**Kick-off: soft gripper for small robot arms**

A fruit-packing company runs several thousand small robot arms in its own packhouses and pays its own fitters to repair them. It needs an air-driven, two-finger fin ray gripper, whose soft fingers curl round fruit, balls and light cylinders.

- **Volume and cost:** 1,000 a year. Aim for 100 dollars each, assembled, without valve or tube.
- **Payload at 0.6 MPa, dry work:** 0.5 kg up to 60 mm across and 0.3 kg up to 80 mm, both held with 1.75 times their weight. Also 0.3 kg at 100 mm, moved gently, with 1.2 times its weight.
- **Opening:** it must clear 100 mm work and close until the tips touch. Each move takes 0.3 s at most, with the speed adjustable both ways.
- **Room:** at most 170 mm from mounting face to fingertips, and 140 mm across the open fingers.
- **Mass:** at most 300 g, as the arms are small.
- **Arm:** the adapter plate is fixed. Four M4 screws come down through it on a 50 mm circle. Two 3 mm dowels stand at opposite corners of a 31 mm square, midway between screws. We may cut pockets up to 3 mm deep in its face.
- **Air:** filtered, 0.5 MPa, or 0.6 MPa for the payloads above, never above 0.7 MPa, from a five-port valve through two 6 mm tubes.
- **Surroundings:** 5 to 40 °C, dust, juice splashes and wiping with a damp cloth. No hosing down.
- **Life:** a million picks between overhauls of the joints.
- **Repair:** a fitter changes a worn finger in ten minutes with hand tools, with the gripper on the arm and its joints left together.

Processes and suppliers are open.

## Design

**What the picks ask of the fingers**

With their reserves, the three payloads need 8.6 N of hold at 60 mm, 5.2 N at 80 mm and 3.5 N at 100 mm. I assume a friction of 0.7 on dry work and count no help from the fingers' curl. The structure's worst case is one finger opening against an obstacle at 0.7 MPa and taking the whole thrust.

**Opening 100 mm inside 140 mm**

1. **The fingers swing.** On parallel slides, two fingers 32 mm wide at the root would need 100 + 2 × 32 = 164 mm, over the limit. I put the pivots 72 mm apart, so only the tips go wide: they open to 116 mm, and the gripper is then 124 mm across. The price is that the gripping faces spread downward as they open, so the hold falls with the size of the work.

2. **One cylinder drives both fingers through a yoke and links.** A yoke pin sliding in a slotted holder would save the links, but it would bear along a narrow line and wear where most picks happen. Links put the load on round journals. Each holder has a 15 mm crank and a pair of 13.8 mm links, and 10.2 mm of rod travel swings it 39 degrees. The links also keep the yoke from turning.

**Enough squeeze from a small cylinder**

3. **The bore is 16 mm.** With a 6 mm rod, the closing area is 173 mm². At 0.6 MPa, less a tenth for the seals, it pulls 93 N, or 0.72 N·m at each finger.
   - 60 mm work bears at the middle rib, with the faces spread 16 degrees. The squeeze's lever is 45 mm and friction adds 0.7 × 20 mm, so each finger presses with 720 / 59 = 12.2 N. The pair holds 2 × 12.2 × (0.7 cos 16° − sin 16°) = 9.7 N.
   - The same working two ribs lower gives about 6.3 N at 80 mm and 3.9 N at 100 mm.
   - A 12 mm bore with the same rod has 85 mm² and would hold 4.8 N at 60 mm, which fails.

4. **The cylinder is bought and serves as the frame.** The cost aim rules out a housing round it. Flange and base plate screw straight to the barrel's ends, and the rod guides the yoke.

5. **Each end of travel has its own stop.** The 15 mm stroke leaves 4.8 mm unused when the tips meet, so the fingers end the closing. If they give way, two stop screws catch the yoke 0.5 mm further on. Opening ends on the cylinder's rubber bumper, so that end thrust stays out of the linkage.

**Soft fingers that can be replaced**

6. **Each finger is one TPU moulding of about 95 Shore A.** Two walls and cross ribs form a 20 degree wedge. Six ribs stand free at 10 mm pitch. Their necks are 1.1 mm thick at the faces and work as hinges, so a push on the middle curls the tip inward. Printing needs no tool but takes machine time for each of 2,000 fingers a year plus spares. One mould serves them all.

7. **Two side plates, 15 mm apart, hold the finger's root.** Sleeves round the bolts take the clamping, so the soft root isn't crushed.

**Joints for a million picks**

8. **The pivots are plain and greased.** At 0.7 MPa the rod pushes 201 × 0.7 = 141 N. If one finger is blocked, its pair of links takes it all, about 150 N at their slant. The worst bearing is a link on its sleeve: 75 / (5.45 × 2.4) = 5.7 MPa, or half that when both fingers share the load. Bushes would add parts for little load.

9. **The shoulders of the pins set the end play.** It is 0.1 mm on each side of post and lug, without shims. The lower link joint is a brass sleeve with spigots in both side plates, so the crank's length doesn't depend on bolt friction.

**A stiff frame from sheet**

10. **The plates are laser cut from 6061 aluminium.** Cast plates would need tools that 1,000 a year must pay for. The base plate is 4 mm thick with 15 mm arms. Where an arm's blend ends, 150 N × 10 mm on 40 mm³ gives 38 MPa, against a yield of about 275 MPa.

11. **Ring dowels round the M5 screws place both plates on the barrel.** Two screws and two dowels on a diagonal are enough for each joint.

12. **The flange is tapped M4.** The base plate's arms and the upper speed control stand under three of the four screws, so the screws have to come from the adapter's side. Two M5 heads stand 2.75 mm proud and need pockets in the adapter.

**Air**

13. **Two bought speed controls sit in the M5 ports and take the 6 mm tubes.** The upper one opens the fingers and the lower one closes them. There is no cable.

**How each piece is made**

- Flange, base plate, links, side plates: laser cut, then drilled and reamed, tapped where needed, anodised.
- Posts and yoke: milled from 6061, anodised.
- Yoke cap: turned, then milled for the rod's pocket and the screw holes, anodised.
- Pins: turned from 303 stainless. Link sleeves: turned from brass.
- Spacer sleeves and ring dowels: turned from 304 stainless tube.
- Fingers: injection moulded, with draft towards both faces.
- Bought: cylinder, speed controls, screws, lock nuts, spring pins.

**Order of assembly**

1. Stand the cylinder rod up. Fit two ring dowels, screw on the base plate and fit the stop screws.
2. Drive the spring pins into the posts and screw the posts on.
3. Screw the cap to the yoke. Press each yoke pin into its rear link, pass it through the lug, line up the eyes with the link sleeve and press on the front link.
4. Set the cap's pocket on the rod's flats and fit the rod screw.
5. Fit the rear side plates with their pivot pins, then the front plates, bolts and outer sleeves, with the nuts a turn loose.
6. Slide in the fingers with their sleeves and bolt them. Tighten all nuts, the fingers' with the tips pressed together.
7. Fit the speed controls, two ring dowels and the flange. Set the needles at low pressure and test for leaks.

To change a finger, take out its two bolts, slacken the other two nuts a turn and slide it out downward. The plates stay on their pins.

**Check against the brief**

- Payload: not shown yet. At a friction of 0.7 the hold is 2.0, 2.1 and 1.3 times the weight, but below about 0.68 the 100 mm case misses its 1.2. The friction is to be tested before release; if it falls short, the fingers need a grippier face or the cylinder a larger bore.
- Opening: met, 116 mm at the tips for 100 mm work, and they close to touch.
- Time: 10.2 mm at 100 mm/s takes 0.1 s; to be tested with the needles set. Both directions adjust.
- Length: met, 153 mm of 170 mm where a tip hangs lowest in its swing.
- Width: met, 124 mm of 140 mm fully open.
- Mass: estimated at 220 to 250 g against 300 g; to be weighed.
- Arm and air connections: met, with reamed holes for the two 3 mm dowels and two adapter pockets 11 mm across and 3 mm deep. The cylinder is rated for 1 MPa.
- Surroundings: anodised aluminium, stainless steel and brass suit damp wiping, and 5 to 40 °C is well within the range of TPU and nitrile rubber. The pivots have no seals, so how long the grease lasts is to be tested, as is rust on the cylinder's spring steel retaining ring.
- A million picks: to be tested.
- Finger change: the joints stay together; the ten minutes are to be tested.
- Cost: not costed; quotes for the made and bought parts are needed before release. The bought cylinder as frame, the sheet plates and the moulded fingers serve it.

Weak spots that stay open:

- Wet or waxy work halves the payload and limits it to 80 mm. The buyer must say whether that is enough.
- Only air holds the grip, so lost pressure drops the work. If the buyer can't allow that, the closing line needs a pilot-operated check valve, which isn't in the model yet.
- Off-centre work loads the rod sideways. One finger blocked alone bends it with 141 N × 18 mm = 2.5 N·m; this pries on the M3 screw in its end with 141 × 18 / 3 − 141 = 705 N. The screw's preload must exceed that, and the cylinder's maker must confirm the load on the rod guide; the screw is to be tested under it too.
- Soft fruit may need less than 0.6 MPa; the pressure and the payload left at it are to be found by trial.

design.py (build123d, millimetres) builds the pieces and their assembly, and ends with product, the parts list, where each made piece names the folder of its shop programs. Its other words: bodies: what moves as one, the first standing still; joins: how the copies of a body hold; joints: a tree, each at 0 in the pose drawn; stops: copies that meet at the end of a range; loops: pins that close a linkage; order: each copy with the way it comes from, and how far; show: about six seconds of the product at work; stands: false if it is held, hung or bolted down; mounted: what a wall, door or bench holds; part_of: the larger machine; carries: the load of its use; yearly: how many are made in a year; spec: the ratings, loads, sizes and flows of such a product; drives: what moves each axis; tools: tool points with their payload. Part 1 of 2:

FILE: design.py
"""Two-finger pneumatic fin ray gripper: a compact cylinder swings two soft fingers through a yoke and links."""
from math import acos, asin, atan, atan2, cos, degrees, hypot, radians, sin, sqrt, tan

from build123d import *


# Holes and fits
LEAD_IN = 0.3
THIN_LEAD_IN, EDGE_BREAK = 0.2, 0.1  # on the thin walls of sleeves, and on shoulders
M3, M4, M5 = 3, 4, 5
M3_CLEAR, M4_CLEAR = 3.2, 4.5
M3_CORE, M4_CORE, M5_CORE = 2.5, 3.3, 4.2
PRESS, FIT, PLAY = 0.02, 0.02, 0.05  # a pressed end is so much over its reamed hole; a spigot and a journal are so much under
SLIP = 0.05  # of a pilot or a guide in its bore
END_PLAY = 0.1  # each side of a post or lug, set by the shoulders of its pin
DRILL_POINT = 118

# Four M4 screws come down through the adapter and end flush with the flange's underside; two 3 mm dowels in the adapter place and clock it,
# and two pockets, 11 across and 3 deep, clear the heads of the flange screws.
FLANGE_D, FLANGE_T = 58, 3
FLANGE_PCD, FLANGE_HOLES = 50, 4
NEMA_PITCH = 31  # a NEMA 17 motor's square of holes, in flange and base plate
ADAPTER_DOWEL_D = 3  # two of the square's holes are reamed H7 for the adapter's dowels

# Cylinder SDA16x15: four M5 holes on a 19.8 square, an 11 mm spigot, M5 ports, 6 mm rod tapped M3
BARREL_W, BARREL_L, BARREL_CHAMFER = 29, 33.5, 1.4
BORE, STROKE = 16, 15
MOUNT_PITCH = 19.8
MOUNT_RECESS_D, MOUNT_RECESS, MOUNT_THREAD = 6.5, 4.5, 12  # counterbore and end of the thread, from each face
SPIGOT_D, SPIGOT_OUT = 11, 1.5
SLOT_W, SLOT_DEPTH, SLOT_R, SLOT_LIP_R = 7.5, 3, 1, 0.3  # sensor slots
PORT_DEPTHS = (6, 25.5)  # from the rear face
PORT_THREAD, AIRWAY_D, AIRWAY_SHIFT = 4.5, 1.2, 1.4
COVER_D, REAR_LIP, REAR_COVER_T, FRONT_COVER_T = 17, 0.6, 2.4, 6.5
COVER_CORD, COVER_GROOVE_D, COVER_GROOVE_W = 1, 15.4, 1.3
CIRCLIP_D, CIRCLIP_BORE, CIRCLIP_T = 17.8, 14.4, 1  # DIN 472 for a 17 bore
CIRCLIP_GAP, EAR_D, EAR_HOLE_D, EAR_PCD, EAR_ANGLE = 2.4, 3, 1.4, 14.6, 24
PISTON_D, PISTON_T, PISTON_NECK_D, PISTON_LAND = 15.8, 5.4, 14, 3.6
PISTON_CORD, PISTON_GROOVE_D, PISTON_GROOVE_W = 1.5, 13.5, 2
BUMPER_D, BUMPER_BORE, BUMPER_T = 12, 7, 0.8
ROD_D = 6
ROD_OUT, ROD_THREAD, ROD_DRILL = 5.5, 6, 8  # out of the barrel when drawn in, and its M3 hole
ROD_FLATS, ROD_FLATS_L, ROD_SPIGOT_D = 5, 2.5, 4
ROD_SEAL_D, ROD_SEAL_W, ROD_SEAL_H, ROD_SEAL_AT = 9, 2.2, 2, 1

# Ring dowels stand in the barrel's counterbores, round the M5 screws, and place and clock the flange and the base plate
RING_DOWEL_L, RING_DOWEL_BORE, RING_DOWEL_PLAY = 7, 5.2, 0.04

# Speed controls SL6-M5, for 6 mm tube
SWIVEL_LEANS = (8, -7)  # each is turned away from the plate beside it
STEM_THREAD, STEM_D, STEM_WAIST_D, STEM_AF, STEM_HEX_H = 3.5, 7, 5, 8, 4
WASHER_T, SWIVEL_FROM, SWIVEL_TO, SWIVEL_D = 0.5, 1.7, 12, 10.4
SWIVEL_CORD, SWIVEL_GROOVE_D, SWIVEL_GROOVE_W = 1, 5.4, 1.3
TUBE_D, TUBE_AT, NECK_D, SOCKET_D = 6, 7.5, 8, 12.7
NECK_END, SOCKET_FROM, SOCKET_TAPER, SOCKET_END = 7.1, 9.4, 16, 18.1
SOCKET_BORE, TUBE_SEAL_AT, GRAB_AT, GUIDE_AT = 9.6, 13, 14.8, 15.8
BARB_D, BARB_L = 8.1, 1  # keeps the collar in its guide ring
GUIDE_D, GUIDE_END, GUIDE_SEAM = 11.8, 19.6, 0.2
COLLAR_D, COLLAR_AT, COLLAR_END, COLLAR_OVAL, COLLAR_CROWN_R = 7.3, 20.9, 23.1, (11.6, 13.4), 19
NECK_BORE, SEAT_D, SEAT_AT = 2.6, 2, 6
BYPASS_D, BYPASS_AT, CUP_AT, CUP_H = 1, 4.3, 4.9, 1.2  # the one-way path past the cup seal
NEEDLE_D, NEEDLE_PITCH, POINT_D, POINT_FROM, POINT_TO = 3, 0.35, 0.6, 6.5, 9
NEEDLE_CORD, NEEDLE_GROOVE_D, NEEDLE_GROOVE_W, NEEDLE_SEAL_AT = 0.8, 1.7, 1.1, 10.2
GRAB_T, GRAB_TEETH, GRAB_SLIT = 0.2, 8, 0.4
NEEDLE_NUT_D, NEEDLE_NUT_H, KNOB_D, KNOB_AT, KNOB_H = 7, 2, 5.8, 21, 4

# Base plate, with the spare holes of a NEMA 17 motor
BASE_L, BASE_W, BASE_T = 80, 42, 4
ARM_W = 15
BASE_CORNER_R, BASE_BLEND_R = 3, 5
ROD_HOLE_D = SPIGOT_D + 0.2  # leads the plate on over the cylinder's spigot
STOP_SCREW_X = 14  # their heads catch the yoke once the soft tips have met and given way

# Linkage
PIVOT_X, PIVOT_DROP = 36, 24
YOKE_PIN_X = 18
LINK_L, LINK_W = 13.8, 8
LINK_T = 3
CRANK, CRANK_RISE = 15, 13  # pivot to link bolt, and its angle above level
LEAN = 18  # of each finger toward the middle
HOLDER_GAP = 15  # between the side plates

# Shoulder pins: the ends are fast in the plates or links, and the journal between them runs in the post or lug
PIN_D = 3
PIN_JOURNAL_D = 4.5
PIN_PROUD = 0.5  # of the pivot pin's front end, which leads the front plate on

# Yoke and cap: the bore and holes are those of a T8 lead screw nut
YOKE_L, YOKE_H, HUB_D, HUB_T, HUB_BLEND_R = 45, 8, 22, 5, 6
YOKE_CHAMFER = 0.6  # keeps the hub off the heads of the base screws
LUG_W = 8
LUG_STEP = 0.2  # each side of a lug is set back below the hub
YOKE_BORE = 10.2
CAP_PCD, CAP_SCREWS = 16, 4
CAP_D, CAP_T, CAP_GAP = 21, 3, 0.2
PILOT_H, ROD_POCKET_R = 3, 1.5
ROD_SEAT = 1.2  # the rod's end above the cap's disc: so the piston lands on its own bumper when the fingers are open

# Finger, of 95 Shore A: its origin is the middle of the row of holes
FINGER_DEPTH = HOLDER_GAP + 0.3  # drawn free: the side plates squeeze its root
FINGER_ROOT, FINGER_TIP, TIP_R, APEX = 7.4, 75.6, 2, 20
WINDOW_APEX, WINDOW_R = 18.4, 0.5  # the walls thin toward the tip
RIBS, RIB_FIRST, RIB_PITCH = 7, 4.4, 10
RIB_T, NECK_T, RIB_RAMP, RIB_MARGIN, RIB_BUMP = 2.8, 1.1, 1.1, 7.2, 0.3  # at the faces; the draft makes a neck 1.4 on average
ROW_HOLES, ROW_PITCH = 4, 6
ROOT_HOLE_D = 4.8  # its mouth leads a spacer sleeve in, and the waist of its draft grips it
ROOT_SLOTS, ROOT_SLOT_L, ROOT_SLOT_W, ROOT_SLOT_PITCH, ROOT_SLOT_Y = 3, 8, 1.8, 9.6, 4.7  # coring
ROOT_RAMP_L, ROOT_RAMP_H = 1.2, 0.4  # leads the root in between the side plates
EJECTOR_DEPTH = FINGER_DEPTH * 2 / 3  # lies in the mould's ejector half, which so keeps the finger
CORE_DRAFT, OUTER_DRAFT = 1.5, 1  # in that half, and twice as much in the sprue half

# Side plate: its origin is the pivot, x runs outward along the row of holes
PLATE_T = 2
ROW_X, ROW_Y = -3, -13.2
OUTER_BOLT = (6, 1.1)
PLATE_CORNERS = [(-16.8, -18.5, 1), (11.6, -18.5, 1), (14.2, -4.1, 2), (6.5, 5.9, 3.5),
                 (-1.6, 4.8, 6), (-5.6, 2.4, 5), (-11.5, 2.3, 4), (-21.5, 8.1, 4.8)]  # x, y, radius

# Post
POST_W = 8
POST_D = HOLDER_GAP - 2 * END_PLAY
NOSE_R, RELIEF_R = 3.5, 2.8  # round the pivot, and the relief for the outer bolt's sleeve
SWING_CLEAR = 40  # the sleeve is free so far, 1 mm of stroke past the piston's end; the relief's lip stands 0.9 mm above the side plates
POST_THREAD, POST_DRILL = 10, 12.5
DOWEL_D, DOWEL_L, DOWEL_Y, DOWEL_DEPTH = 2.5, 6, 4.8, 4  # two spring pins, driven to the floors of their holes, place and square each post
DOWEL_HOLE_D, DOWEL_HOLE_DEPTH = 2.6, 2.3  # blind in the base plate

# Sleeves between the side plates: each bolt clamps one with 500 N, at 0.3 N m more than its lock nut's own drag
JOURNAL_D, SLEEVE_SPIGOT_D, SLEEVE_SPIGOT_L = 5.5, 4.2, 1.8  # the link sleeve
SPACER_D = 4.5

# Lengths of screws
MOUNT_SCREW_L, POST_SCREW_L, HOLDER_BOLT_L = 14, 12, 25
CAP_SCREW_L, STOP_SCREW_L = 8, 6

# Worked out from the sizes above
TIP = Vector(ROW_X, ROW_Y - FINGER_TIP + TIP_R)
PIVOT_Z = TIP_R - TIP.rotate(Axis.Z, -LEAN).Y
BASE_UNDER = PIVOT_Z + PIVOT_DROP
BASE_TOP = BASE_UNDER + BASE_T
BARREL_TOP = BASE_TOP + BARREL_L
FLANGE_TOP = BARREL_TOP + FLANGE_T
MOUNT_HOLES = [(side * MOUNT_PITCH / 2, side * MOUNT_PITCH / 2) for side in (-1, 1)]
SPARE_HOLES = [(side * NEMA_PITCH / 2, side * NEMA_PITCH / 2) for side in (-1, 1)]
ADAPTER_DOWELS = [(x, -y) for x, y in SPARE_HOLES]
CAP_HOLES = [(place.position.X, place.position.Y) for place in PolarLocations(CAP_PCD / 2, CAP_SCREWS, 45)]
LINK_BOLT = (-CRANK * cos(radians(CRANK_RISE - LEAN)), CRANK * sin(radians(CRANK_RISE - LEAN)))
ROW = [(ROW_X + (k - (ROW_HOLES - 1) / 2) * ROW_PITCH, ROW_Y) for k in range(ROW_HOLES)]
SPACER_BOLTS = [OUTER_BOLT, ROW[0], ROW[-1]]
BOLTS = [LINK_BOLT, *SPACER_BOLTS]
DOWEL_HOLES = [(x, y) for x in (PIVOT_X, -PIVOT_X) for y in (DOWEL_Y, -DOWEL_Y)]
LUG_FROM = CAP_D / 2 + CAP_GAP
LINK_GAP = LUG_W + 2 * END_PLAY
RING_DOWEL_D = MOUNT_RECESS_D - RING_DOWEL_PLAY
FINGER_PARTING = EJECTOR_DEPTH - FINGER_DEPTH / 2
PIVOT_PIN = (PIN_JOURNAL_D - PLAY, HOLDER_GAP), (PIN_D - FIT, PLATE_T + PIN_PROUD), (PIN_D + PRESS, PLATE_T)  # journal, front end, rear end
YOKE_PIN = (PIN_JOURNAL_D - PLAY, LINK_GAP), *[(PIN_D + PRESS, LINK_T)] * 2
LINK_SLEEVE = (JOURNAL_D - PLAY, HOLDER_GAP), *[(SLEEVE_SPIGOT_D - FIT, SLEEVE_SPIGOT_L)] * 2
PISTON_HOME = REAR_LIP + REAR_COVER_T + BUMPER_T
FRONT_COVER_AT = PISTON_HOME + PISTON_T + BUMPER_T + STROKE
ROD_L = BARREL_L + ROD_OUT - PISTON_HOME
STEM_TOP = SWIVEL_TO + STEM_HEX_H
SWIVEL_SEALS_AT = (SWIVEL_FROM + SWIVEL_CORD, SWIVEL_TO - SWIVEL_CORD)
UP = (Align.CENTER, Align.CENTER, Align.MIN)
DOWN = (Align.CENTER, Align.CENTER, Align.MAX)


def link_angle(swing):
    """The link's angle from upright, with the holder swung open by so many degrees."""
    return degrees(asin((PIVOT_X - CRANK * cos(radians(CRANK_RISE - swing)) - YOKE_PIN_X) / LINK_L))


def yoke_pin_z(swing):
    return PIVOT_Z + CRANK * sin(radians(CRANK_RISE - swing)) + LINK_L * cos(radians(link_angle(swing)))


def swing_at(travel):
    """How far the holder has swung open when the rod has gone out so far."""
    across, up = PIVOT_X - YOKE_PIN_X, yoke_pin_z(0) - travel - PIVOT_Z
    span = hypot(across, up)
    return CRANK_RISE - degrees(atan2(up, across) - acos((CRANK**2 + span**2 - LINK_L**2) / (2 * CRANK * span)))


YOKE_PIN_Z = yoke_pin_z(0)
YOKE_TOP = YOKE_PIN_Z + YOKE_H / 2
CAP_UNDER = YOKE_TOP - HUB_T - CAP_T
ROD_END = CAP_UNDER + CAP_T + ROD_SEAT
SWING_SHUT = LEAN - degrees(atan2(TIP.X, -TIP.Y) + asin((PIVOT_X - TIP_R) / TIP.length))  # the tips meet
TRAVEL_SHUT = YOKE_PIN_Z - yoke_pin_z(SWING_SHUT)
TRAVEL_OPEN = ROD_OUT + STROKE - (BASE_TOP - ROD_END)  # the end of the cylinder's stroke
SWING_OPEN = swing_at(TRAVEL_OPEN)


def ring_section(points, axis=Axis.Z):
    """Revolves a section given as (radius, height) about Z, or as (length, radius) about X."""
    with BuildPart() as ring:
        with BuildSketch(Plane.XZ) as section:
            Polygon(*points, align=None)
        revolve(section.sketch, axis)
    return ring.part


def mouths(builder, *diameters):
    """The round edges of these diameters."""
    return builder.edges().filter_by(GeomType.CIRCLE).filter_by(lambda edge: any(abs(2 * edge.radius - d) < 0.001 for d in diameters))


def blind_hole(d, depth):
    """A drilled hole from z = 0 down, with its lead-in and the drill's point, as a body to subtract."""
    r = d / 2
    return ring_section([(0, 0), (r + LEAD_IN, 0), (r, -LEAD_IN), (r, -depth), (0, -depth - r / tan(radians(DRILL_POINT / 2)))])


def knurl(d, z0, z1, flutes=20):
    """The flutes of a straight knurl, as a body to subtract."""
    with BuildPart() as cutter:
        with BuildSketch(Plane.XY.offset(z0)):
            with PolarLocations(d / 2 + 0.05, flutes):
                Rectangle(0.3, 0.3, rotation=45)
        extrude(amount=z1 - z0)
    return cutter.part


# Made pieces

def make_flange():
    with BuildPart() as flange:
        with BuildSketch():
            Circle(FLANGE_D / 2)
        extrude(amount=FLANGE_T)
        with PolarLocations(FLANGE_PCD / 2, FLANGE_HOLES):
            Hole(M4 / 2)
        with Locations(*SPARE_HOLES):
            Hole(M3_CLEAR / 2)
        with Locations(*ADAPTER_DOWELS):
            Hole(ADAPTER_DOWEL_D / 2)
        chamfer(mouths(flange, ADAPTER_DOWEL_D).group_by(Axis.Z)[-1], LEAD_IN)
        with Locations(*MOUNT_HOLES):
            Hole(MOUNT_RECESS_D / 2)
        chamfer(mouths(flange, MOUNT_RECESS_D).group_by(Axis.Z)[0], LEAD_IN)
    return flange.part


def make_base_plate():
    with BuildPart() as base:
        with BuildSketch() as outline:
            RectangleRounded(BASE_W, BASE_W, BASE_CORNER_R)
            Rectangle(BASE_L, ARM_W)
            fillet([v for v in outline.vertices() if hypot(abs(v.X) - BASE_W / 2, abs(v.Y) - ARM_W / 2) < 0.01], BASE_BLEND_R)
        extrude(amount=BASE_T)
        with Locations((0, 0, BASE_T)):
            CounterSinkHole(ROD_HOLE_D / 2, ROD_HOLE_D / 2 + LEAD_IN, counter_sink_angle=90)
        with Locations(*MOUNT_HOLES):
            Hole(MOUNT_RECESS_D / 2)
        chamfer(mouths(base, MOUNT_RECESS_D).group_by(Axis.Z)[-1], LEAD_IN)
        with GridLocations(2 * PIVOT_X, 0, 2, 1):
            Hole(M4_CLEAR / 2)
        with GridLocations(NEMA_PITCH, NEMA_PITCH, 2, 2):
            Hole(M3_CLEAR / 2)
        with GridLocations(2 * STOP_SCREW_X, 0, 2, 1):
            Hole(M3 / 2)
        with Locations(*[Location((x, y, 0), (180, 0, 0)) for x, y in DOWEL_HOLES]):
            add(blind_hole(DOWEL_HOLE_D, DOWEL_HOLE_DEPTH), mode=Mode.SUBTRACT)
    return base.part


def make_ring_dowel():
    with BuildPart() as dowel:
        with BuildSketch():
            Circle(RING_DOWEL_D / 2)
        extrude(amount=RING_DOWEL_L)
        chamfer(mouths(dowel, RING_DOWEL_D), LEAD_IN)
        Hole(RING_DOWEL_BORE / 2)
    return dowel.part


def post_outline():
    """The post seen along its pin, with the pivot at the origin and the relief for the outer bolt's sleeve on the outer side."""
    arm, reach, slack = hypot(*OUTER_BOLT), NOSE_R + RELIEF_R, RELIEF_R - SPACER_D / 2
    sleeve_angle = degrees(atan2(OUTER_BOLT[1], OUTER_BOLT[0])) - LEAN + SWING_CLEAR
    relief_angle = sleeve_angle - degrees(acos((arm**2 + reach**2 - slack**2) / (2 * arm * reach)))
    relief = Vector(reach, 0).rotate(Axis.Z, relief_angle)
    waist = relief * (NOSE_R / reach)
    half = POST_W / 2
    lip = (half, relief.Y + sqrt(RELIEF_R**2 - (relief.X - half) ** 2))
    with BuildSketch() as outline:
        with BuildLine():
            Polyline(lip, (half, PIVOT_DROP), (-half, PIVOT_DROP), (-half, 0))
            RadiusArc((-half, 0), (NOSE_R - half, -NOSE_R), -NOSE_R)
            Line((NOSE_R - half, -NOSE_R), (0, -NOSE_R))
            RadiusArc((0, -NOSE_R), waist, -NOSE_R)
            RadiusArc(waist, lip, RELIEF_R)
        make_face()
    return outline.sketch


def make_post():
    profile = post_outline()
    with BuildPart() as post:
        extrude(profile, amount=POST_D / 2, both=True)
        Hole(PIN_JOURNAL_D / 2)
        chamfer(mouths(post, PIN_JOURNAL_D), LEAD_IN)
        with Locations(Location((0, PIVOT_DROP, 0), (-90, 0, 0))):
            Cylinder(M4 / 2, POST_THREAD, align=DOWN, mode=Mode.SUBTRACT)
            add(blind_hole(M4_CORE, POST_DRILL), mode=Mode.SUBTRACT)
        with Locations(*[Location((0, PIVOT_DROP, z), (-90, 0, 0)) for z in (DOWEL_Y, -DOWEL_Y)]):
            CounterSinkHole(DOWEL_D / 2, DOWEL_D / 2 + LEAD_IN, DOWEL_DEPTH, counter_sink_angle=90)
    return post.part


def yoke_outline():
    with BuildSketch() as outline:
        Circle(HUB_D / 2)
        Rectangle(YOKE_L, LUG_W)
        fillet([v for v in outline.vertices() if abs(v.X) < HUB_D / 2 and abs(abs(v.Y) - LUG_W / 2) < 0.01], HUB_BLEND_R)
    return outline.sketch


def make_yoke():
    """Its origin is the middle of the top face."""
    profile = yoke_outline()
    with BuildPart() as yoke:
        extrude(profile, amount=HUB_T, dir=(0, 0, -1))
        chamfer(yoke.edges().group_by(Axis.Z)[-1], YOKE_CHAMFER)
        with BuildSketch(Plane.XY.offset(-HUB_T)):
            Rectangle(YOKE_L, LUG_W - 2 * LUG_STEP)
            Rectangle(2 * LUG_FROM, LUG_W, mode=Mode.SUBTRACT)
        extrude(amount=HUB_T - YOKE_H)
        Hole(YOKE_BORE / 2)
        with Locations(*CAP_HOLES):
            Hole(M3 / 2)
        chamfer(mouths(yoke, YOKE_BORE), LEAD_IN)
        with Locations(*[Location((x, way * LUG_W / 2, -YOKE_H / 2), (-90 * way, 0, 0)) for x in (YOKE_PIN_X, -YOKE_PIN_X) for way in (1, -1)]):
            CounterSinkHole(PIN_JOURNAL_D / 2, PIN_JOURNAL_D / 2 + LEAD_IN, counter_sink_angle=90)
    return yoke.part


def rod_pocket():
    """It takes the rod's end by its round sides and its flats."""
    with BuildSketch() as pocket:
        RectangleRounded(ROD_D + SLIP, ROD_FLATS + SLIP, ROD_POCKET_R)
    return pocket.sketch


def make_yoke_cap():
    """A disc under the yoke, with a pilot in the yoke's bore; a pocket in the pilot centres the rod and holds it while its screw is tightened."""
    pocket = rod_pocket()
    with BuildPart() as cap:
        with BuildSketch():
            Circle(CAP_D / 2)
        extrude(amount=CAP_T)
        with BuildSketch(Plane.XY.offset(CAP_T)):
            Circle((YOKE_BORE - SLIP) / 2)
        extrude(amount=PILOT_H)
        with BuildSketch(Plane.XY.offset(CAP_T + ROD_SEAT)):
            add(pocket)
        extrude(amount=PILOT_H, mode=Mode.SUBTRACT)
        chamfer(cap.edges().group_by(Axis.Z)[-1], LEAD_IN)
        Hole(M3_CLEAR / 2)
        with Locations(*CAP_HOLES):
            Hole(M3_CLEAR / 2)
    return cap.part


def make_link():
    """Its origin is the yoke pin; the sleeve's eye lies along -Y."""
    with BuildPart() as link:
        with BuildSketch():
            with Locations((0, -LINK_L / 2)):
                SlotCenterToCenter(LINK_L, LINK_W, rotation=90)
        extrude(amount=LINK_T)
        Hole(PIN_D / 2)
        with Locations((0, -LINK_L)):
            Hole(JOURNAL_D / 2)
        chamfer(mouths(link, PIN_D, JOURNAL_D), LEAD_IN)
    return link.part


def make_side_plate():
    with BuildPart() as plate:
        with BuildSketch() as outline:
            Polygon(*[corner[:2] for corner in PLATE_CORNERS], align=None)
            for x, y, radius in PLATE_CORNERS:
                fillet(outline.vertices().sort_by_distance((x, y, 0))[0], radius)
        extrude(amount=PLATE_T)
        with Locations(*ROW, OUTER_BOLT):
            Hole(M3_CLEAR / 2)
        with Locations(LINK_BOLT):
            Hole(SLEEVE_SPIGOT_D / 2)  # under the bolt's head and the nut
        Hole(PIN_D / 2)
        chamfer(mouths(plate, PIN_D), LEAD_IN)
    return plate.part


def shoulder_pin(journal, top, bottom, lead_in=LEAD_IN):
    """A journal about z = 0 with a thinner end on each side; each is given as (diameter, length)."""
    journal_d, journal_l = journal
    with BuildPart() as pin:
        with BuildSketch():
            Circle(journal_d / 2)
        extrude(amount=journal_l / 2, both=True)
        chamfer(mouths(pin, journal_d), EDGE_BREAK)
        for way, (d, length) in ((1, top), (-1, bottom)):
            with BuildSketch(Plane.XY.offset(way * journal_l / 2)):
                Circle(d / 2)
            extrude(amount=way * length)
        levels = pin.edges().group_by(Axis.Z)
        chamfer(levels[0] + levels[-1], lead_in)
    return pin.part


def make_pivot_pin():
    """Its short end is pressed into the rear side plate; the front plate slips onto the long one, and the journal runs in the post."""
    return shoulder_pin(*PIVOT_PIN)


def make_yoke_pin():
    """A link is pressed onto each end, up to the shoulder; the journal runs in the yoke's lug."""
    return shoulder_pin(*YOKE_PIN)


def make_link_sleeve():
    """The crank pin: its spigots sit in the side plates, the link bolt clamps it, and both links run on it. It slides out once the front plate is off."""
    blank = shoulder_pin(*LINK_SLEEVE, THIN_LEAD_IN)
    with BuildPart() as sleeve:
        add(blank)
        Hole(M3_CLEAR / 2)
    return sleeve.part


def make_spacer_sleeve():
    """Two carry the finger and keep the bolts from crushing its root; the third keeps the outer bolt from bending the side plates."""
    with BuildPart() as sleeve:
        with BuildSketch():
            Circle(SPACER_D / 2)
            Circle(M3_CLEAR / 2, mode=Mode.SUBTRACT)
        extrude(amount=HOLDER_GAP / 2, both=True)
        chamfer(mouths(sleeve, SPACER_D), THIN_LEAD_IN)
    return sleeve.part


def half_width(y, radius=TIP_R, apex=APEX):
    """Half the width at y of a wedge that ends in that radius about the centre of the finger's tip."""
    return radius / cos(radians(apex / 2)) + (y + FINGER_TIP - TIP_R) * tan(radians(apex / 2))


def wedge(top, radius, apex):
    """The corners of such a wedge, from its point up to top."""
    half = half_width(top, radius, apex)
    return [(0, top - half / tan(radians(apex / 2))), (half, top), (-half, top)]


def finger_openings():
    """The windows, holes and slots as they lie in the finger's faces."""
    with BuildSketch() as openings:
        Polygon(*wedge(-RIB_FIRST, WINDOW_R, WINDOW_APEX), align=None)
        for y in (-RIB_FIRST - k * RIB_PITCH for k in range(RIBS)):
            flat = half_width(y) - RIB_MARGIN
            with Locations((0, y)):
                Rectangle(2 * half_width(y), NECK_T, mode=Mode.SUBTRACT)
                if flat > -RIB_RAMP:
                    flat = max(flat, RIB_BUMP)
                    side = [(flat, -RIB_T / 2), (flat + RIB_RAMP, -NECK_T / 2), (flat + RIB_RAMP, NECK_T / 2), (flat, RIB_T / 2)]
                    Polygon(*side, *[(-u, -v) for u, v in side], align=None, mode=Mode.SUBTRACT)
        fillet(openings.vertices(), WINDOW_R)
        with GridLocations(ROW_PITCH, 0, ROW_HOLES, 1):
            Circle(ROOT_HOLE_D / 2)
        with Locations((0, ROOT_SLOT_Y)), GridLocations(ROOT_SLOT_PITCH, 0, ROOT_SLOTS, 1):
            SlotOverall(ROOT_SLOT_L, ROOT_SLOT_W)
    return openings.sketch


def make_finger():
    """Two walls joined by ribs that hinge on thin necks. It parts off the middle of its depth, with the drafts so matched that both faces are alike."""
    openings = finger_openings()
    with BuildPart() as finger:
        for way, depth in ((-1, EJECTOR_DEPTH), (1, FINGER_DEPTH - EJECTOR_DEPTH)):
            outer_draft, core_draft = (degrees(atan(tan(radians(draft)) * EJECTOR_DEPTH / depth)) for draft in (OUTER_DRAFT, CORE_DRAFT))
            parting = Plane((0, 0, FINGER_PARTING), x_dir=(way, 0, 0), z_dir=(0, 0, way))
            with BuildSketch(parting) as outline:
                Polygon(*wedge(FINGER_ROOT, TIP_R, APEX), align=None)
                fillet(outline.vertices(), TIP_R)
            extrude(amount=depth, taper=outer_draft)
            with BuildSketch(parting.offset(depth)):
                add(openings)
            extrude(amount=-depth, taper=core_draft, mode=Mode.SUBTRACT)
        with BuildSketch(Plane.YZ):
            with Locations((FINGER_ROOT, FINGER_DEPTH / 2)):
                Polygon((0, 0), (-ROOT_RAMP_L, 0), (0, -ROOT_RAMP_H), align=None)
            mirror(about=Plane.XZ)
        extrude(amount=half_width(FINGER_ROOT), both=True, mode=Mode.SUBTRACT)
    return finger.part


# The bought cylinder; the barrel's origin is the middle of its rear face, the rod's its free end

def make_cylinder_barrel():
    with BuildPart() as barrel:
        with BuildSketch() as section:
            Rectangle(BARREL_W, BARREL_W)
            chamfer(section.vertices(), BARREL_CHAMFER)
            with PolarLocations(BARREL_W / 2, 3, 180, 270):
                RectangleRounded(2 * SLOT_DEPTH, SLOT_W, SLOT_R, mode=Mode.SUBTRACT)
            fillet([v for v in section.vertices() if abs(hypot(v.X, v.Y) - hypot(BARREL_W, SLOT_W) / 2) < 0.01], SLOT_LIP_R)
            Circle(BORE / 2, mode=Mode.SUBTRACT)
            with GridLocations(MOUNT_PITCH, MOUNT_PITCH, 2, 2):
                Circle(M5_CORE / 2, mode=Mode.SUBTRACT)
        extrude(amount=-BARREL_L)
        with Locations((0, 0, 0), (0, 0, MOUNT_THREAD - BARREL_L)), GridLocations(MOUNT_PITCH, MOUNT_PITCH, 2, 2):
            Cylinder(M5 / 2, MOUNT_THREAD, align=DOWN, mode=Mode.SUBTRACT)
        with Locations((0, 0, 0), (0, 0, MOUNT_RECESS - BARREL_L)), GridLocations(MOUNT_PITCH, MOUNT_PITCH, 2, 2):
            Cylinder(MOUNT_RECESS_D / 2, MOUNT_RECESS, align=DOWN, mode=Mode.SUBTRACT)
        for d, depth, length in ((COVER_D, REAR_LIP, REAR_COVER_T), (COVER_D, FRONT_COVER_AT, BARREL_L - FRONT_COVER_AT),
                                 (CIRCLIP_D, FRONT_COVER_AT + FRONT_COVER_T, CIRCLIP_T)):
            with Locations((0, 0, -depth)):
                Cylinder(d / 2, length, align=DOWN, mode=Mode.SUBTRACT)
        for depth in PORT_DEPTHS:
            with Locations(Location((0, BARREL_W / 2, -depth), (-90, 0, 0))):
                Cylinder(M5 / 2, PORT_THREAD, align=DOWN, mode=Mode.SUBTRACT)
                with Locations((0, -AIRWAY_SHIFT)):
                    Cylinder(AIRWAY_D / 2, BARREL_W / 2, align=DOWN, mode=Mode.SUBTRACT)
    return barrel.part


def make_rear_cover():
    with BuildPart() as cover:
        Cylinder(COVER_GROOVE_D / 2, REAR_COVER_T, align=DOWN)
        land = (REAR_COVER_T - COVER_GROOVE_W) / 2
        with Locations((0, 0, 0), (0, 0, land - REAR_COVER_T)):
            Cylinder(COVER_D / 2, land, align=DOWN)
    return cover.part


def make_front_cover():
    """It guides the rod and holds the rod seal; its spigot stands out of the barrel."""
    with BuildPart() as cover:
        Cylinder(COVER_D / 2, FRONT_COVER_T, align=DOWN)
        Cylinder(SPIGOT_D / 2, BARREL_L + SPIGOT_OUT - FRONT_COVER_AT, align=DOWN)
        with Locations((0, 0, -REAR_COVER_T / 2)):
            Cylinder(COVER_D / 2, COVER_GROOVE_W, mode=Mode.SUBTRACT)
            Cylinder(COVER_GROOVE_D / 2, COVER_GROOVE_W)
        Hole((ROD_D + SLIP) / 2)
        with Locations((0, 0, ROD_SEAL_AT - FRONT_COVER_T)):
            Cylinder(ROD_SEAL_D / 2, ROD_SEAL_W, align=UP, mode=Mode.SUBTRACT)
    return cover.part


def make_lip_seal(bore, outside, height, squeeze=0.15):
    """A U-cup from z = 0 up, open at the top; its lips are drawn free, beyond the faces that they press on."""
    r0, r1 = bore / 2, outside / 2
    lip = (r1 - r0) / 3
    return ring_section([(r0, 0), (r1, 0), (r1 + squeeze, height), (r1 - lip, height), ((r0 + r1) / 2, height / 2),
                         (r0 + lip, height), (r0 - squeeze, height)])


def make_o_ring(groove_d, cord, stretch=0.2):
    """Drawn free, a little smaller than its groove."""
    with BuildPart() as ring:
        Torus((groove_d - stretch + cord) / 2, cord / 2)
    return ring.part


def make_ring(bore, outside, thickness):
    with BuildPart() as ring:
        Cylinder(outside / 2, thickness, align=UP)
        Hole(bore / 2)
    return ring.part


def make_circlip():
    with BuildPart() as clip:
        with BuildSketch():
            Circle(CIRCLIP_D / 2)
            Circle(CIRCLIP_BORE / 2, mode=Mode.SUBTRACT)
            with PolarLocations(EAR_PCD / 2, 2, -EAR_ANGLE, 4 * EAR_ANGLE):
                Circle(EAR_D / 2)
                Circle(EAR_HOLE_D / 2, mode=Mode.SUBTRACT)
            with Locations((CIRCLIP_D / 2, 0)):
                Rectangle(CIRCLIP_D / 2, CIRCLIP_GAP, mode=Mode.SUBTRACT)
        extrude(amount=-CIRCLIP_T)
    return clip.part


def make_piston_rod():
    with BuildPart() as rod:
        Cylinder(ROD_D / 2, ROD_L - PISTON_T, align=UP)
        Cylinder(ROD_SPIGOT_D / 2, ROD_L, align=UP)
        with Locations((0, 0, ROD_L)):
            Cone(ROD_SPIGOT_D / 2, ROD_D / 2, (ROD_D - ROD_SPIGOT_D) / 2, align=DOWN)  # riveted over the piston
        with GridLocations(0, ROD_FLATS + ROD_D, 1, 2):
            Box(ROD_D, ROD_D, ROD_FLATS_L, align=UP, mode=Mode.SUBTRACT)
        Cylinder(M3 / 2, ROD_THREAD, align=UP, mode=Mode.SUBTRACT)
        Cylinder(M3_CORE / 2, ROD_DRILL, align=UP, mode=Mode.SUBTRACT)
    return rod.part


def make_piston():
    """Its necks let the air past at both ends of the stroke."""
    with BuildPart() as piston:
        Cylinder(PISTON_D / 2, PISTON_LAND)
        Cylinder(PISTON_NECK_D / 2, PISTON_T)
        Cylinder(PISTON_D / 2, PISTON_GROOVE_W, mode=Mode.SUBTRACT)
        Cylinder(PISTON_GROOVE_D / 2, PISTON_GROOVE_W)
        with Locations((0, 0, PISTON_T / 2)):
            CounterSinkHole(ROD_SPIGOT_D / 2, ROD_D / 2, counter_sink_angle=90)
    return piston.part


# The bought speed control; its origin is the port's mouth, the stem stands along Z and the tube leaves along X

def make_valve_stem():
    with BuildPart() as stem:
        with Locations((0, 0, -STEM_THREAD)):
            Cylinder(M5 / 2, STEM_THREAD + WASHER_T, align=UP)
        with Locations((0, 0, WASHER_T)):
            Cylinder(STEM_AF / 2, SWIVEL_FROM - WASHER_T, align=UP)
            Cylinder(STEM_WAIST_D / 2, SWIVEL_TO - WASHER_T, align=UP)
        with Locations(*[(0, 0, z) for z in SWIVEL_SEALS_AT]):
            Cylinder(STEM_D / 2, 2 * SWIVEL_CORD)
            Cylinder(STEM_D / 2, SWIVEL_GROOVE_W, mode=Mode.SUBTRACT)
            Cylinder(SWIVEL_GROOVE_D / 2, SWIVEL_GROOVE_W)
        with Locations((0, 0, SWIVEL_TO)):
            add(hexagon(STEM_AF, STEM_HEX_H))
        Hole(SEAT_D / 2)
        with Locations((0, 0, SEAT_AT)):
            Cylinder(NEEDLE_D / 2, STEM_TOP, align=UP, mode=Mode.SUBTRACT)
        for d, z in ((SEAT_D, TUBE_AT), (BYPASS_D, BYPASS_AT)):
            with Locations((0, 0, z)):
                Cylinder(d / 2, STEM_D, rotation=(0, 90, 0), mode=Mode.SUBTRACT)
    return stem.part


def make_valve_body():
    with BuildPart() as body:
        with Locations((0, 0, SWIVEL_FROM)):
            Cylinder(SWIVEL_D / 2, SWIVEL_TO - SWIVEL_FROM, align=UP)
        with Locations((0, 0, TUBE_AT)):
            add(ring_section([(0, 0), (0, NECK_D / 2), (NECK_END, NECK_D / 2), (SOCKET_FROM, SOCKET_D / 2),
                              (SOCKET_TAPER, SOCKET_D / 2), (SOCKET_END, GUIDE_D / 2), (SOCKET_END, 0)], Axis.X))
            add(ring_section([(0, 0), (0, NECK_BORE / 2), (SOCKET_FROM, NECK_BORE / 2), (SOCKET_FROM, TUBE_D / 2), (TUBE_SEAL_AT, TUBE_D / 2),
                              (TUBE_SEAL_AT, SOCKET_BORE / 2), (SOCKET_END, SOCKET_BORE / 2), (SOCKET_END, 0)], Axis.X), mode=Mode.SUBTRACT)
        Hole((STEM_D + SLIP) / 2)
    return body.part


def make_needle():
    with BuildPart() as needle:
        add(ring_section([(0, POINT_FROM), (POINT_D / 2, POINT_FROM), (SEAT_D / 2, POINT_TO), (NEEDLE_D / 2, POINT_TO),
                          (NEEDLE_D / 2, KNOB_AT), (0, KNOB_AT)]))
        with Locations((0, 0, NEEDLE_SEAL_AT)):
            Cylinder(NEEDLE_D / 2, NEEDLE_GROOVE_W, mode=Mode.SUBTRACT)
            Cylinder(NEEDLE_GROOVE_D / 2, NEEDLE_GROOVE_W)
        with Locations((0, 0, KNOB_AT)):
            Cylinder(KNOB_D / 2, KNOB_H, align=UP)
        chamfer(needle.edges().group_by(Axis.Z)[-1], LEAD_IN)
        add(knurl(KNOB_D, KNOB_AT, KNOB_AT + KNOB_H), mode=Mode.SUBTRACT)
    return needle.part


def make_needle_nut():
    with BuildPart() as nut:
        Cylinder(NEEDLE_NUT_D / 2, NEEDLE_NUT_H, align=UP)
        Hole(NEEDLE_D / 2)
        add(knurl(NEEDLE_NUT_D, 0, NEEDLE_NUT_H), mode=Mode.SUBTRACT)
    return nut.part


def make_guide_ring():
    seam = (SOCKET_END + GUIDE_END) / 2
    return ring_section([(GUIDE_AT, SOCKET_BORE / 2), (SOCKET_END, SOCKET_BORE / 2), (SOCKET_END, GUIDE_D / 2), (seam - GUIDE_SEAM, GUIDE_D / 2),
                         (seam, GUIDE_D / 2 - GUIDE_SEAM), (seam + GUIDE_SEAM, GUIDE_D / 2), (GUIDE_END, GUIDE_D / 2), (GUIDE_END, COLLAR_D / 2),
                         (GUIDE_AT + BARB_L, COLLAR_D / 2), (GUIDE_AT + BARB_L, BARB_D / 2), (GUIDE_AT, BARB_D / 2)], Axis.X)


def make_grab_ring():
    """Its teeth lean inward and bite the tube."""
    with BuildPart() as ring:
        add(ring_section([(GUIDE_AT, SOCKET_BORE / 2), (GUIDE_AT, COLLAR_D / 2), (GRAB_AT + GRAB_T, TUBE_D / 2 - GRAB_T),
                          (GRAB_AT, (TUBE_D - GRAB_T) / 2), (GUIDE_AT - GRAB_T, (COLLAR_D + GRAB_T) / 2), (GUIDE_AT - GRAB_T, SOCKET_BORE / 2)], Axis.X))
        with BuildSketch(Plane.YZ.offset(GRAB_AT)):
            with PolarLocations(TUBE_D / 2, GRAB_TEETH):
                Rectangle(COLLAR_D - TUBE_D, GRAB_SLIT)
        extrude(amount=GUIDE_AT - GRAB_AT, mode=Mode.SUBTRACT)
    return ring.part


def make_release_collar():
    with BuildPart() as collar:
        with BuildSketch(Plane.YZ.offset(COLLAR_AT)):
            Ellipse(COLLAR_OVAL[0] / 2, COLLAR_OVAL[1] / 2)
        extrude(amount=COLLAR_END - COLLAR_AT)
        with Locations((COLLAR_END - COLLAR_CROWN_R, 0, 0)):
            Cylinder(COLLAR_CROWN_R, 2 * COLLAR_OVAL[1], mode=Mode.INTERSECT)  # the crowned face
        with BuildSketch(Plane.YZ.offset(GUIDE_AT)):
            Circle(COLLAR_D / 2)
        extrude(amount=COLLAR_AT - GUIDE_AT)
        add(ring_section([(GUIDE_AT, 0), (GUIDE_AT, COLLAR_D / 2), (GUIDE_AT + BARB_L, BARB_D / 2), (GUIDE_AT + BARB_L, 0)], Axis.X))
        with BuildSketch(Plane.YZ):
            Circle(TUBE_D / 2 + SLIP)
        extrude(amount=COLLAR_END, mode=Mode.SUBTRACT)
    return collar.part


# Standard parts

def hexagon(flats, height):
    """A hexagon from z = 0 up, with its corners turned off at 30 degrees."""
    corner = flats / sqrt(3)
    drop = (corner - flats / 2) * tan(radians(30))
    with BuildPart() as prism:
        with BuildSketch():
            RegularPolygon(flats / 2, 6, major_radius=False)
        extrude(amount=height)
        add(ring_section([(0, 0), (flats / 2, 0), (corner + 0.1, drop + 0.1), (corner + 0.1, height - drop - 0.1), (flats / 2, height), (0, height)]),
            mode=Mode.INTERSECT)
    return prism.part


def make_button_screw(d, length):
    """ISO 7380."""
    head_d, head_h, key = {3: (5.7, 1.65, 2), 4: (7.6, 2.2, 2.5), 5: (9.5, 2.75, 3)}[d]
    rim, crown, tip = (head_d / 2, 0.15 * head_h), (0.65 * key, head_h), 0.12 * d
    with BuildPart() as screw:
        with BuildSketch(Plane.XZ):
            with BuildLine():
                Polyline(crown, (0, head_h), (0, -length), (d / 2 - tip, -length), (d / 2, tip - length), (d / 2, 0), (head_d / 2, 0), rim)
                RadiusArc(rim, crown, -0.6 * head_d)
            make_face()
        revolve(axis=Axis.Z)
        with BuildSketch(Plane.XY.offset(head_h)):
            RegularPolygon(key / 2, 6, major_radius=False)
        extrude(amount=-0.65 * head_h, mode=Mode.SUBTRACT)
    return screw.part


def make_cap_screw(length, head_h=3, key=2.5, knurled=True):
    """M3, ISO 4762, or DIN 7984 with a low head."""
    d, head_d, tip = M3, 5.5, 0.36
    with BuildPart() as screw:
        add(ring_section([(0, -length), (d / 2 - tip, -length), (d / 2, tip - length), (d / 2, 0), (head_d / 2, 0),
                          (head_d / 2, head_h - 0.25), (head_d / 2 - 0.25, head_h), (0, head_h)]))
        with BuildSketch(Plane.XY.offset(head_h)):
            RegularPolygon(key / 2, 6, major_radius=False)
        extrude(amount=-0.6 * head_h, mode=Mode.SUBTRACT)
        if knurled:
            add(knurl(head_d, 0.7, head_h), mode=Mode.SUBTRACT)
    return screw.part


def make_lock_nut():
    """ISO 10511 M3, with its rim rolled over the nylon ring."""
    flats, hex_h, height, rim_d, ring_d = 5.5, 2.4, 4, 5.2, 4.2
    with BuildPart() as nut:
        add(hexagon(flats, hex_h))
        Cylinder(rim_d / 2, height, align=UP)
        fillet(nut.edges().group_by(Axis.Z)[-1], 0.4)
        with Locations((0, 0, height)):
            CounterBoreHole(M3 / 2, ring_d / 2, 0.4)
    return nut.part


def make_spring_pin(d, length):
    """ISO 8752, as it sits in its hole."""
    with BuildPart() as pin:
        Cylinder(d / 2, length, align=UP)
        chamfer(pin.edges().filter_by(GeomType.CIRCLE), d / 10)
        Hole(0.3 * d)
        with Locations((d / 2, 0, 0)):
            Box(d, d / 10, length, align=UP, mode=Mode.SUBTRACT)
    return pin.part


# Places: 1 is the right-hand side, -1 the left
SIDES = (1, -1)
HOLDER_FACE = HOLDER_GAP / 2 + PLATE_T
UPRIGHT, UPSIDE_DOWN, ALONG_X = Rot(90, 0, 0), Rot(180, 0, 0), Rot(0, 90, 0)


def turned_to(side):
    return Rot(0, 0, 90 - 90 * side)


def at_holder(side):
    return turned_to(side) * Pos(PIVOT_X, 0, PIVOT_Z) * Rot(0, LEAN, 0) * UPRIGHT


def at_link(side):
    return turned_to(side) * Pos(YOKE_PIN_X, 0, YOKE_PIN_Z) * Rot(0, -link_angle(0), 0) * UPRIGHT


def at_bolt(point, side, y):
    """Where a hole of the side plate crosses the plane at y."""
    return Pos(0, y, 0) * Pos((at_holder(side) * Pos(*point)).position)


def plate_layers(side, gap, thickness):
    """The front and the rear one of two plates that stand a gap apart."""
    return [Pos(0, 0, z) for z in (gap / 2, -gap / 2 - thickness)[::side]]

REAR_FACE = Pos(0, 0, BARREL_TOP)
PISTON_AT = Pos(0, 0, ROD_END + ROD_L - PISTON_T / 2)
PORTS = [Pos(0, BARREL_W / 2, BARREL_TOP - depth) * Rot(-90, 0, 0) * Rot(0, 0, 180 - lean) for depth, lean in zip(PORT_DEPTHS, SWIVEL_LEANS)]
TUBE_LINE = Pos(0, 0, TUBE_AT)
GRIP_Y = -RIB_FIRST - RIBS // 2 * RIB_PITCH  # the work bears at the middle rib
GRIP_POINT = (at_holder(1) * Pos(ROW_X - half_width(GRIP_Y), ROW_Y + GRIP_Y)).position

if __name__ == "__main__":
    post, link, side_plate, finger = make_post(), make_link(), make_side_plate(), make_finger()
    link_sleeve, spacer_sleeve, ring_dowel = make_link_sleeve(), make_spacer_sleeve(), make_ring_dowel()
    cover_seal, bumper = make_o_ring(COVER_GROOVE_D, COVER_CORD), make_ring(BUMPER_BORE, BUMPER_D, BUMPER_T)
    stem, valve_body, needle, needle_nut = make_valve_stem(), make_valve_body(), make_needle(), make_needle_nut()
    port_washer, swivel_seal = make_ring(M5, STEM_AF, WASHER_T), make_o_ring(SWIVEL_GROOVE_D, SWIVEL_CORD)
    cup_seal, tube_seal = make_lip_seal(STEM_WAIST_D, STEM_D, CUP_H), make_lip_seal(TUBE_D, SOCKET_BORE, GRAB_AT - TUBE_SEAL_AT)
    needle_seal = make_o_ring(NEEDLE_GROOVE_D, NEEDLE_CORD)
    grab_ring, guide_ring, collar = make_grab_ring(), make_guide_ring(), make_release_collar()
    mount_screw, post_screw = make_button_screw(M5, MOUNT_SCREW_L), make_button_screw(M4, POST_SCREW_L)
    holder_bolt, lock_nut = make_button_screw(M3, HOLDER_BOLT_L), make_lock_nut()
    cap_screw, stop_screw = make_cap_screw(CAP_SCREW_L), make_cap_screw(STOP_SCREW_L, head_h=2, key=2, knurled=False)
    yoke_pin, pivot_pin, dowel = make_yoke_pin(), make_pivot_pin(), make_spring_pin(DOWEL_D, DOWEL_L)
    assembly = Compound(children=[
        REAR_FACE * make_flange(),  # Flange-1
        Pos(0, 0, BASE_UNDER) * make_base_plate(),  # Base plate-1
        *[turned_to(s) * Pos(PIVOT_X, 0, PIVOT_Z) * UPRIGHT * post for s in SIDES],  # Post
        Pos(0, 0, YOKE_TOP) * make_yoke(),  # Yoke-1
        Pos(0, 0, CAP_UNDER) * make_yoke_cap(),  # Yoke cap-1
        *[at_link(s) * layer * link for s in SIDES for layer in plate_layers(s, LINK_GAP, LINK_T)],  # Link
        *[at_holder(s) * layer * side_plate for s in SIDES for layer in plate_layers(s, HOLDER_GAP, PLATE_T)],  # Side plate
        *[at_holder(s) * Pos(*LINK_BOLT) * link_sleeve for s in SIDES],  # Link sleeve
        *[at_holder(s) * Pos(*bolt) * spacer_sleeve for s in SIDES for bolt in SPACER_BOLTS],  # Spacer sleeve
        *[at_holder(s) * Pos(ROW_X, ROW_Y) * Rot(0, 90 - 90 * s, 0) * finger for s in SIDES],  # Finger
        *[at_link(s) * yoke_pin for s in SIDES],  # Yoke pin
        *[Pos(s * PIVOT_X, 0, PIVOT_Z) * UPRIGHT * pivot_pin for s in SIDES],  # Pivot pin
        *[Pos(x, y, z) * ring_dowel for z in (BARREL_TOP - MOUNT_RECESS, BASE_TOP + MOUNT_RECESS - RING_DOWEL_L) for x, y in MOUNT_HOLES],  # Ring dowel
        REAR_FACE * make_cylinder_barrel(),  # Cylinder barrel-1
        REAR_FACE * Pos(0, 0, -REAR_LIP) * make_rear_cover(),  # Rear cover-1
        REAR_FACE * Pos(0, 0, -FRONT_COVER_AT) * make_front_cover(),  # Front cover-1
        *[REAR_FACE * Pos(0, 0, -depth - REAR_COVER_T / 2) * cover_seal for depth in (REAR_LIP, FRONT_COVER_AT)],  # Cover O-ring
        REAR_FACE * Pos(0, 0, ROD_SEAL_AT - FRONT_COVER_AT - FRONT_COVER_T) * make_lip_seal(ROD_D, ROD_SEAL_D, ROD_SEAL_H),  # Rod seal-1
        REAR_FACE * Pos(0, 0, -FRONT_COVER_AT - FRONT_COVER_T) * make_circlip(),  # Retaining ring-1
        Pos(0, 0, ROD_END) * make_piston_rod(),  # Piston rod-1
        PISTON_AT * make_piston(),  # Piston-1
        PISTON_AT * make_o_ring(PISTON_GROOVE_D, PISTON_CORD),  # Piston seal-1
        *[PISTON_AT * layer * bumper for layer in plate_layers(1, PISTON_T, BUMPER_T)],  # Bumper
        *[port * stem for port in PORTS],  # Valve stem
        *[port * valve_body for port in PORTS],  # Valve body
        *[port * port_washer for port in PORTS],  # Port washer
        *[port * needle for port in PORTS],  # Needle
        *[port * Pos(0, 0, NEEDLE_SEAL_AT) * needle_seal for port in PORTS],  # Needle O-ring
        *[port * Pos(0, 0, STEM_TOP) * needle_nut for port in PORTS],  # Needle nut
        *[port * Pos(0, 0, z) * swivel_seal for port in PORTS for z in SWIVEL_SEALS_AT],  # Swivel O-ring
        *[port * Pos(0, 0, CUP_AT + CUP_H) * UPSIDE_DOWN * cup_seal for port in PORTS],  # Cup seal
        *[port * TUBE_LINE * Pos(GRAB_AT, 0, 0) * ALONG_X * UPSIDE_DOWN * tube_seal for port in PORTS],  # Tube seal
        *[port * TUBE_LINE * grab_ring for port in PORTS],  # Grab ring
        *[port * TUBE_LINE * guide_ring for port in PORTS],  # Guide ring
        *[port * TUBE_LINE * collar for port in PORTS],  # Release collar
        *[Pos(x, y, FLANGE_TOP) * mount_screw for x, y in MOUNT_HOLES],  # Flange screw
        *[Pos(x, y, BASE_UNDER) * UPSIDE_DOWN * mount_screw for x, y in MOUNT_HOLES],  # Base screw
        *[Pos(s * STOP_SCREW_X, 0, BASE_UNDER) * UPSIDE_DOWN * stop_screw for s in SIDES],  # Stop screw
        *[Pos(s * PIVOT_X, 0, BASE_TOP) * post_screw for s in SIDES],  # Post screw
        *[Pos(x, y, BASE_UNDER - DOWEL_DEPTH) * dowel for x, y in DOWEL_HOLES],  # Post dowel
        *[Pos(x, y, CAP_UNDER) * UPSIDE_DOWN * cap_screw for x, y in CAP_HOLES],  # Cap screw
        Pos(0, 0, CAP_UNDER) * UPSIDE_DOWN * cap_screw,  # Rod screw-1
        *[at_bolt(bolt, s, HOLDER_FACE) * Rot(-90, 0, 0) * holder_bolt for s in SIDES for bolt in BOLTS],  # Holder bolt
        *[at_bolt(bolt, s, -HOLDER_FACE) * UPRIGHT * Rot(0, 0, s * LEAN) * lock_nut for s in SIDES for bolt in BOLTS],  # Lock nut
    ])


def copies(name, *numbers):
    return [f"{name}-{n}" for n in numbers]


def made(folder, material="aluminium 6061-T6", finish="anodised aluminium"):
    return {"folder": folder, "material": material, "finish": finish}


def bought_part(unit, material, finish, grams, threads=()):
    return {"bought": unit, "material": material, "finish": finish, "grams": grams, **({"threads": list(threads)} if threads else {})}


def thread(d, start, end, male=False, pitch=None):
    return {"male": male, "d": d, "pitch": pitch or {3: 0.5, 5: 0.8}[d], "from": list(start), "to": list(end)}


def holder_copies(n):
    return [*copies("Side plate", 2 * n - 1, 2 * n), f"Finger-{n}", f"Pivot pin-{n}", f"Link sleeve-{n}",
            *copies("Spacer sleeve", *range(3 * n - 2, 3 * n + 1)), *copies("Holder bolt", *range(4 * n - 3, 4 * n + 1)),
            *copies("Lock nut", *range(4 * n - 3, 4 * n + 1))]


def valve_copies(n):
    return [f"{name}-{n}" for name in ("Valve stem", "Valve body", "Port washer", "Needle", "Needle O-ring", "Needle nut", "Cup seal",
                                       "Tube seal", "Grab ring", "Guide ring", "Release collar")] + copies("Swivel O-ring", 2 * n - 1, 2 * n)


def put(names, way, travel=30):
    return {"put": names, "from": way, "travel": travel}


def bolt_up(*numbers):
    return [step for n in numbers for step in (put([f"Holder bolt-{n}"], REAR, 40), put([f"Lock nut-{n}"], FRONT))]


def holder_steps(side, n):
    """Pivot pin and link sleeve locate the two plates, so the linkage needs no setting. The finger slides in last, and is changed with the holder still on its pins."""
    return [
        {"group": f"rear plate {n}", "steps": [{"put": [f"Side plate-{2 * n}"]}, put([f"Pivot pin-{n}"], FRONT)]},
        put([f"@rear plate {n}"], REAR),
        put([f"Side plate-{2 * n - 1}"], FRONT),
        *bolt_up(4 * n - 3),  # the nuts are run on a turn short of tight until the finger is in
        put([f"Spacer sleeve-{3 * n - 2}"], [side, 0, 0]),
        *bolt_up(4 * n - 2),
        {"group": f"finger {n}", "steps": [{"put": [f"Finger-{n}"]}, put(copies("Spacer sleeve", 3 * n - 1, 3 * n), FRONT)]},
        put([f"@finger {n}"], BELOW),
        *bolt_up(4 * n - 1, 4 * n),
    ]


CYLINDER = "compact air cylinder SDA16x15, double acting, 16 mm bore, 15 mm stroke, 1 MPa"
VALVE = "one-way speed control elbow SL6-M5, meter-out, push-in for 6 mm tube, 1 MPa"
ALUMINIUM, BRASS, NITRILE = "aluminium 6063-T6", "brass C360", "rubber NBR"
CYLINDER_FIXED = ["Cylinder barrel-1", "Rear cover-1", "Front cover-1", *copies("Cover O-ring", 1, 2), "Rod seal-1", "Retaining ring-1"]
CYLINDER_MOVING = ["Piston rod-1", "Piston-1", "Piston seal-1", *copies("Bumper", 1, 2)]
ABOVE, BELOW, FRONT, REAR = [0, 0, 1], [0, 0, -1], [0, -1, 0], [0, 1, 0]
HANDS = (("right", 1, 1), ("left", -1, 2))

# Air: the robot's 5/2 valve feeds 0.5 MPa, 0.7 at most, by two 6 mm tubes, which end at the speed controls.
# The upper port drives the rod out and opens (100 N); the lower port draws it in and grips (86 N, less a tenth for the seals: 0.6 N m a finger).
# The fingers swing, so their faces spread downward by the swing less 8 degrees, and their squeeze N also pushes the work out:
# they hold 2 N (friction x cos spread - sin spread). The payload so falls with size. On dry work (friction 0.7), without the help of the fingers' curl:
#    60 mm at the middle rib, spread 16 degrees: they hold 8.2 N at 0.5 MPa and 9.8 N at 0.6 MPa
#    80 mm two ribs lower,    spread 19 degrees: 5.2 N and 6.3 N
#   100 mm two ribs lower,    spread 25 degrees: 3.3 N and 3.9 N
# Payload, at 0.6 MPa: 0.5 kg up to 60 mm across and 0.3 kg up to 80 mm, each held twice over; 0.3 kg at 100 mm only if moved gently (1.3 times).
# Wet or waxy work (friction 0.5) takes half of that, and only up to 80 mm.
# Only the air holds the grip, and there is no electric part.
product = {
    "name": "Pneumatic fin ray gripper",
    "yearly": 1000,
    "pieces": {
        "Flange": made("flange"),
        "Base plate": made("base_plate"),
        "Post": made("post"),
        "Yoke": made("yoke"),
        "Yoke cap": made("yoke_cap"),
        "Link": made("link"),
        "Side plate": made("side_plate"),
        "Link sleeve": made("link_sleeve", BRASS, "brass"),
        "Spacer sleeve": made("spacer_sleeve", "stainless steel 304", "stainless steel"),
        "Finger": made("finger", "TPU", "#66bed3 plastic"),
        "Yoke pin": made("yoke_pin", "stainless steel 303", "dark grey steel"),
        "Pivot pin": made("pivot_pin", "stainless steel 303", "dark grey steel"),
        "Ring dowel": made("ring_dowel", "stainless steel 304", "stainless steel"),
        "Cylinder barrel": bought_part(CYLINDER, ALUMINIUM, "anodised aluminium", 43, [
            *[thread(M5, (x, y, z - way * MOUNT_RECESS), (x, y, z - way * MOUNT_THREAD)) for x in (-MOUNT_PITCH / 2, MOUNT_PITCH / 2)
              for y in (-MOUNT_PITCH / 2, MOUNT_PITCH / 2) for z, way in ((0, 1), (-BARREL_L, -1))],
            *[thread(M5, (0, BARREL_W / 2, -depth), (0, BARREL_W / 2 - PORT_THREAD, -depth)) for depth in PORT_DEPTHS]]),
        "Rear cover": bought_part(CYLINDER, ALUMINIUM, "aluminium", 1.3),
        "Front cover": bought_part(CYLINDER, ALUMINIUM, "aluminium", 3.7),
        "Cover O-ring": bought_part(CYLINDER, NITRILE, "black rubber", 0.05),
        "Rod seal": bought_part(CYLINDER, NITRILE, "black rubber", 0.1),
        "Retaining ring": bought_part(CYLINDER, "spring steel", "blackened steel", 0.7),
        "Piston rod": bought_part(CYLINDER, "stainless steel 304", "chrome", 6.7, [thread(M3, (0, 0, 0), (0, 0, ROD_THREAD))]),
        "Piston": bought_part(CYLINDER, ALUMINIUM, "aluminium", 2.2),
        "Piston seal": bought_part(CYLINDER, NITRILE, "black rubber", 0.1),
        "Bumper": bought_part(CYLINDER, NITRILE, "black rubber", 0.1),
        "Valve stem": bought_part(VALVE, BRASS, "nickel", 4, [
            thread(M5, (0, 0, WASHER_T), (0, 0, -STEM_THREAD), male=True), thread(NEEDLE_D, (0, 0, STEM_TOP), (0, 0, SWIVEL_TO), pitch=NEEDLE_PITCH)]),
        "Valve body": bought_part(VALVE, "PBT-GF30", "black plastic", 2),
        "Port washer": bought_part(VALVE, NITRILE, "black rubber", 0.02),
        "Needle": bought_part(VALVE, BRASS, "nickel", 1.6, [thread(NEEDLE_D, (0, 0, KNOB_AT), (0, 0, SWIVEL_TO), male=True, pitch=NEEDLE_PITCH)]),
        "Needle O-ring": bought_part(VALVE, NITRILE, "black rubber", 0.01),
        "Needle nut": bought_part(VALVE, BRASS, "nickel", 0.5, [thread(NEEDLE_D, (0, 0, NEEDLE_NUT_H), (0, 0, 0), pitch=NEEDLE_PITCH)]),
        "Swivel O-ring": bought_part(VALVE, NITRILE, "black rubber", 0.02),
        "Cup seal": bought_part(VALVE, NITRILE, "black rubber", 0.03),
        "Tube seal": bought_part(VALVE, NITRILE, "black rubber", 0.1),
        "Grab ring": bought_part(VALVE, "stainless steel 304", "stainless steel", 0.1),
        "Guide ring": bought_part(VALVE, "zinc", "nickel", 1.1),
        "Release collar": bought_part(VALVE, "acetal (POM)", "black plastic", 0.4),
        "Flange screw": {"bought": f"ISO7380 M5x{MOUNT_SCREW_L}", "finish": "stainless steel"},
        "Base screw": {"bought": f"ISO7380 M5x{MOUNT_SCREW_L}", "finish": "stainless steel"},
        "Stop screw": bought_part(f"low head cap screw DIN 7984 M3x{STOP_SCREW_L}", "stainless steel 304", "stainless steel", 0.7,
                                  [thread(M3, (0, 0, 0), (0, 0, -STOP_SCREW_L), male=True)]),
        "Post screw": {"bought": f"ISO7380 M4x{POST_SCREW_L}", "finish": "stainless steel"},
        "Post dowel": bought_part(f"slotted spring pin ISO 8752 {DOWEL_D}x{DOWEL_L}", "stainless spring steel 301", "stainless steel", 0.14),
        "Cap screw": {"bought": f"ISO4762 M3x{CAP_SCREW_L}", "finish": "stainless steel"},
        "Rod screw": {"bought": f"ISO4762 M3x{CAP_SCREW_L}", "finish": "stainless steel"},
        "Holder bolt": {"bought": f"ISO7380 M3x{HOLDER_BOLT_L}", "finish": "stainless steel"},
        "Lock nut": {"bought": "ISO10511 M3", "finish": "stainless steel"},
    },
    "bodies": {
        "frame": ["Flange-1", "Base plate-1", *CYLINDER_FIXED],
        "rod": [*CYLINDER_MOVING, "Yoke-1", "Yoke cap-1", *copies("Cap screw", 1, 2, 3, 4), "Rod screw-1"],
        **{f"{hand} links": [*copies("Link", 2 * n - 1, 2 * n), f"Yoke pin-{n}"] for hand, side, n in HANDS},
        **{f"{hand} holder": holder_copies(n) for hand, side, n in HANDS},
    },
    "joins": [
        *[[f"Yoke pin-{n}", eye, "press"] for n in (1, 2) for eye in copies("Link", 2 * n - 1, 2 * n)],
        *[[f"Pivot pin-{n}", f"Side plate-{2 * n}", "press"] for n in (1, 2)],
        *[[pin, f"Post-{n}", "press"] for n in (1, 2) for pin in copies("Post dowel", 2 * n - 1, 2 * n)],
        *[[f"Guide ring-{n}", f"Valve body-{n}", "press"] for n in (1, 2)],
        *[[f"Release collar-{n}", f"Guide ring-{n}", "snap"] for n in (1, 2)],
    ],
